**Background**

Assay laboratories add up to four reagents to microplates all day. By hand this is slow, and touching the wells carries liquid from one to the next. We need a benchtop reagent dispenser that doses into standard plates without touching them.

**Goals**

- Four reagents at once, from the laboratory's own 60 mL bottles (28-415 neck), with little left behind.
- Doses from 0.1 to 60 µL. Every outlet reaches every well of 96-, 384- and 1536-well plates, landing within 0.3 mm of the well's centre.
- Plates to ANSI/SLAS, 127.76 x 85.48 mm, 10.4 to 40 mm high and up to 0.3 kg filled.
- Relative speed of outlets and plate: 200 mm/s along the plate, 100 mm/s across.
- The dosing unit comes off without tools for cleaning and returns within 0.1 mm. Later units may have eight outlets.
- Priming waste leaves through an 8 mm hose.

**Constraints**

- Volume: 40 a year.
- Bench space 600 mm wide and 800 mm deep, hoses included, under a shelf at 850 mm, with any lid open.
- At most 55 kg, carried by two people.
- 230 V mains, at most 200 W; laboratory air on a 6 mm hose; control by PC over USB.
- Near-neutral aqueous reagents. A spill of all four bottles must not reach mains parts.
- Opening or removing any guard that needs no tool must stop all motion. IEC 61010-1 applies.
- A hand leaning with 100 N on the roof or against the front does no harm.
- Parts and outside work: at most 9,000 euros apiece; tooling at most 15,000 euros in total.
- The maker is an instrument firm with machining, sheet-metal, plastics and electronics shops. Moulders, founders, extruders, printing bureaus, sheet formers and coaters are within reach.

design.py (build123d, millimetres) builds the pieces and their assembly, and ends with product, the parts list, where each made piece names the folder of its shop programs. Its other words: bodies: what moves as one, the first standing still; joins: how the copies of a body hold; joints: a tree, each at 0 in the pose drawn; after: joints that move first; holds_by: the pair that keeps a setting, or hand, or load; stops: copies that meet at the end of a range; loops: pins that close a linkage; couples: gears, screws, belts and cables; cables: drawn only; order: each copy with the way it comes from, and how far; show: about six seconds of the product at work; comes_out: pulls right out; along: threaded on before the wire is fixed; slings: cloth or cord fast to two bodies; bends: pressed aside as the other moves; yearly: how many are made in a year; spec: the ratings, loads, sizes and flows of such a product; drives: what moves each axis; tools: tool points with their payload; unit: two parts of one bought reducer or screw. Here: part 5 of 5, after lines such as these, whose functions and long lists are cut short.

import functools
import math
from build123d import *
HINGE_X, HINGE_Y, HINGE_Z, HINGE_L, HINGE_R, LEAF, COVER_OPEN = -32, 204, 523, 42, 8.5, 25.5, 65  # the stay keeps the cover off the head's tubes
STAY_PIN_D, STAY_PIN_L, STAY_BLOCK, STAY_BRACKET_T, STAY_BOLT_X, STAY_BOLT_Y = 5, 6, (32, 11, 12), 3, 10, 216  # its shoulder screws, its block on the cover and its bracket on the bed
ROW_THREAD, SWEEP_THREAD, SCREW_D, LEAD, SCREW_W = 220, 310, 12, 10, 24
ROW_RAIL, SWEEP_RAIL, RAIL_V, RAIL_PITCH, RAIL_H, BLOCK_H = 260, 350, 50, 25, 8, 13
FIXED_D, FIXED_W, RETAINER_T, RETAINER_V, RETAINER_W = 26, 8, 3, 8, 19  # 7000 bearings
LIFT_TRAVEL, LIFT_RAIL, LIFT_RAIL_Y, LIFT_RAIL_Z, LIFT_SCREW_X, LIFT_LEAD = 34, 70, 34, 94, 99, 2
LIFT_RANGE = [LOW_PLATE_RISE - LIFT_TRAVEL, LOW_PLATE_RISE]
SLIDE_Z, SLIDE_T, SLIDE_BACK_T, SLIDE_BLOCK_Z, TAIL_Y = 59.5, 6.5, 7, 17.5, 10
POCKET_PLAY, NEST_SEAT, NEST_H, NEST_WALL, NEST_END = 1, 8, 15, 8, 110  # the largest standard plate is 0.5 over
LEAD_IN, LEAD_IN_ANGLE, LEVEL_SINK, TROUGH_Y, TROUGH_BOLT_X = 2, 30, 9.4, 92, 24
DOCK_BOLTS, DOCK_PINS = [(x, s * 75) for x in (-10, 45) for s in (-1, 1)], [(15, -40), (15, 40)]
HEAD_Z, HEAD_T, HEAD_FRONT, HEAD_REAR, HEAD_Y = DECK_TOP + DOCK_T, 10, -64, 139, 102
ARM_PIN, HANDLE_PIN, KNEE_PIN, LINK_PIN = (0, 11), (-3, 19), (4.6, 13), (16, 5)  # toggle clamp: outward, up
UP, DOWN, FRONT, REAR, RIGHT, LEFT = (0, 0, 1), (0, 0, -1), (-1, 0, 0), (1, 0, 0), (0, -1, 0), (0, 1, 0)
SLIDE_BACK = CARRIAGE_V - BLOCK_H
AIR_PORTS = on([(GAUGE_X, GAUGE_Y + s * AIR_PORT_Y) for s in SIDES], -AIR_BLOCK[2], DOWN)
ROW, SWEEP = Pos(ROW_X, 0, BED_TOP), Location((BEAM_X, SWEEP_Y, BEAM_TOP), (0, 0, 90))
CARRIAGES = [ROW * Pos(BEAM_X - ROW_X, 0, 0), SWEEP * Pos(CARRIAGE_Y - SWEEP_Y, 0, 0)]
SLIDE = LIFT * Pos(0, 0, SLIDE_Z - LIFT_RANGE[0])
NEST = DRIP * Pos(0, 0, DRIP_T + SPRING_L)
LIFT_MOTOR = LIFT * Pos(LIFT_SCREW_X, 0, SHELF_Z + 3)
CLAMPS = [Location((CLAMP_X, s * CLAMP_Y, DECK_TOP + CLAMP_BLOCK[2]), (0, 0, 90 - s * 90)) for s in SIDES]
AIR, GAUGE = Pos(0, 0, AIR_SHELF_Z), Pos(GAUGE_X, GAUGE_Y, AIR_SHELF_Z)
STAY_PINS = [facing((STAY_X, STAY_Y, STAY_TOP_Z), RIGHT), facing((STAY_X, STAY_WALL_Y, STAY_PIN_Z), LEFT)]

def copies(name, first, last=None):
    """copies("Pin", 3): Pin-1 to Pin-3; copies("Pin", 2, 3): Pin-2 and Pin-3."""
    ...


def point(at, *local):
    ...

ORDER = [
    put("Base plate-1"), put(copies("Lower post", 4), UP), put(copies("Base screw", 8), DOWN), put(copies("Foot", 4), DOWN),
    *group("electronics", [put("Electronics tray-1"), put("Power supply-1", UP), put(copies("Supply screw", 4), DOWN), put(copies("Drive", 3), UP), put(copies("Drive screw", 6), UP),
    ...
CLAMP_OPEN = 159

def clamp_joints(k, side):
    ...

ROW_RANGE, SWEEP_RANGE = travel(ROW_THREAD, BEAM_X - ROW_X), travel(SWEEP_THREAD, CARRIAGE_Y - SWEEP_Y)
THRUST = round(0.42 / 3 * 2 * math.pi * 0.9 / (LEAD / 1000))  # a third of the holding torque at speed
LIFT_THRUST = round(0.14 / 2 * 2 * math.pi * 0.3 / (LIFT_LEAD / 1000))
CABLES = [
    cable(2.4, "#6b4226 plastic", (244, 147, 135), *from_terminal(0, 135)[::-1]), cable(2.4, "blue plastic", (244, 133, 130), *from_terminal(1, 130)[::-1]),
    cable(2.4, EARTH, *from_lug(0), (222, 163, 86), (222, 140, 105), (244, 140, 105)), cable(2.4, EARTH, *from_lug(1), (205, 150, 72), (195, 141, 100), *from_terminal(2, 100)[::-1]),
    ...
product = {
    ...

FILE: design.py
    "joints": [
        {"name": "row", "type": "slide", "on": "frame", "moves": "beam", "at": point(CARRIAGES[0], 0, 0, BLOCK_H), "axis": REAR, "range": ROW_RANGE},
        {"name": "row screw", "type": "hinge", "on": "frame", "moves": "row spindle", "at": point(ROW, FIXED_W, 0, SCREW_W), "axis": REAR},
        {"name": "sweep", "type": "slide", "on": "beam", "moves": "saddle", "at": point(CARRIAGES[1], 0, 0, BLOCK_H), "axis": LEFT, "range": SWEEP_RANGE},
        {"name": "sweep screw", "type": "hinge", "on": "beam", "moves": "sweep spindle", "at": point(SWEEP, FIXED_W, 0, SCREW_W), "axis": LEFT},
        {"name": "lift", "type": "slide", "on": "saddle", "moves": "nest", "at": point(SLIDE, SLIDE_BACK, 0, SLIDE_BLOCK_Z), "axis": UP, "range": LIFT_RANGE},
        {"name": "lift screw", "type": "hinge", "on": "saddle", "moves": "lift spindle", "at": point(LIFT_MOTOR, 0, 0, 0), "axis": UP},
        {"name": "plate", "type": "slide", "on": "nest", "moves": "plate", "at": point(NEST, 0, 0, NEST_SEAT), "axis": UP, "range": [0, 12], "comes_out": True,
         "holds_by": ["Pusher-1", "Microplate-1"], "after": {"lift": LIFT_RANGE[0], "row": ROW_RANGE[0], "cover": COVER_OPEN}},
        {"name": "cover", "type": "hinge", "on": "frame", "moves": "cover", "at": [HINGE_X, 0, HINGE_Z], "axis": LEFT, "range": [0, COVER_OPEN], "holds_by": ["Hinge base-1", "Hinge leaf-1"]},
        {"name": "stay", "type": "hinge", "on": "cover", "moves": "stay", "at": point(STAY_PINS[0], 0, 0, STAY_PIN_L / 2), "axis": LEFT},
        *clamp_joints(0, "right"), *clamp_joints(1, "left"),
        {"name": "head", "type": "slide", "on": "frame", "moves": "head", "at": [DOCK_PINS[0][0], 0, HEAD_Z], "axis": UP, "range": [0, 50], "comes_out": True, "holds_by": "hand",
         "after": {"right clamp": CLAMP_OPEN, "left clamp": CLAMP_OPEN}}],  # a hand holds it only while lifted: docked, the two clamps press it down
    "slings": [["Row chain-1", "frame", "beam"], ["Sweep chain-1", "beam", "saddle"]],  # one-piece bands that fold between their end brackets, long enough for the whole travel
    "bends": [[name, "Microplate-1"] for name in copies("Pusher", 3)],
    "loops": [*[{"between": [f"{side} handle", f"{side} link"], "at": point(at, 0, *KNEE_PIN), "axis": REAR} for side, at in zip(("right", "left"), CLAMPS)],
              {"between": ["stay", "frame"], "type": "slot", "along": UP, "at": point(STAY_PINS[1], 0, 0, STAY_PIN_L / 2), "axis": LEFT}],
    "stops": [
        *[{"joint": name, "at": at, "between": [f"Carriage-{k + 1}", f"Bumper-{4 * k + 1 + 2 * i}"]} for k, (name, ends) in enumerate((("row", ROW_RANGE), ("sweep", SWEEP_RANGE))) for i, at in enumerate(ends)],
        *[{"joint": "lift", "at": at, "between": ["Lift slide-1", "Upright-1"]} for at in LIFT_RANGE],
        {"joint": "cover", "at": 0, "between": ["Cover-1", "Cover bumper-1"]}, {"joint": "cover", "at": COVER_OPEN, "between": ["Stay-1", "Stay pin-2"]},
        {"joint": "head", "at": 0, "between": ["Head plate-1", "Dock-1"]}],
    "couples": [
        *[{"follows": f"{name.lower()} screw", "drive": name.lower(), "ratio": -360 / LEAD, "between": [f"{name} screw-1", f"{name} nut-1"], "unit": True} for name in ("Row", "Sweep")],
        {"follows": "lift screw", "drive": "lift", "ratio": -360 / LIFT_LEAD, "between": ["Lift screw-1", "Lift nut-1"], "unit": True}],

    "drives": [
        {"joint": "row", "by": ["Motor-1", "Motor shaft-1"], "rated": THRUST, "peak": 2 * THRUST, "speed": 100, "brake": False},
        {"joint": "sweep", "by": ["Motor-2", "Motor shaft-2"], "rated": THRUST, "peak": 2 * THRUST, "speed": 200, "brake": False},
        {"joint": "lift", "by": ["Lift motor-1", "Lift screw-1"], "rated": LIFT_THRUST, "peak": round(1.5 * LIFT_THRUST), "speed": 10, "brake": False}],
    "tools": [{"on": "Nest-1", "at": point(NEST, 0, 0, NEST_SEAT), "payload_kg": 0.3}],
    "cables": CABLES, "order": ORDER,
    "show": [
        {"move": {"row": ROW_RANGE[0], "lift": LIFT_RANGE[0]}, "seconds": 0.8},  # the nest comes forward for a plate
        {"move": {"cover": COVER_OPEN}, "seconds": 0.7}, {"move": {"cover": 0}, "seconds": 0.7},  # the stage stands while the cover is open
        {"move": {"row": 0, "sweep": -TROUGH_Y, "lift": 0}, "seconds": 1},  # prime over the trough
        {"move": {"row": -31.5, "sweep": -63}, "seconds": 0.4},
        *[step for k in range(4) for step in ({"move": {"sweep": 63 * (-1) ** k}, "seconds": 0.65, "steady": True}, {"move": {"row": -22.5 + 9 * k}, "seconds": 0.15})],
        {"move": {"row": 0, "sweep": 0}, "seconds": 0.4}],
    "spec": {"grams": 48000, "volts": 230, "watts": 200,
             "flows": [{"of": "air", "bar": 1, "in": point(AIR * AIR_PORTS[1], 0, 0, 3), "out": point(AIR * AIR_PORTS[0], 0, 0, 3), "bore": 2}]},
}
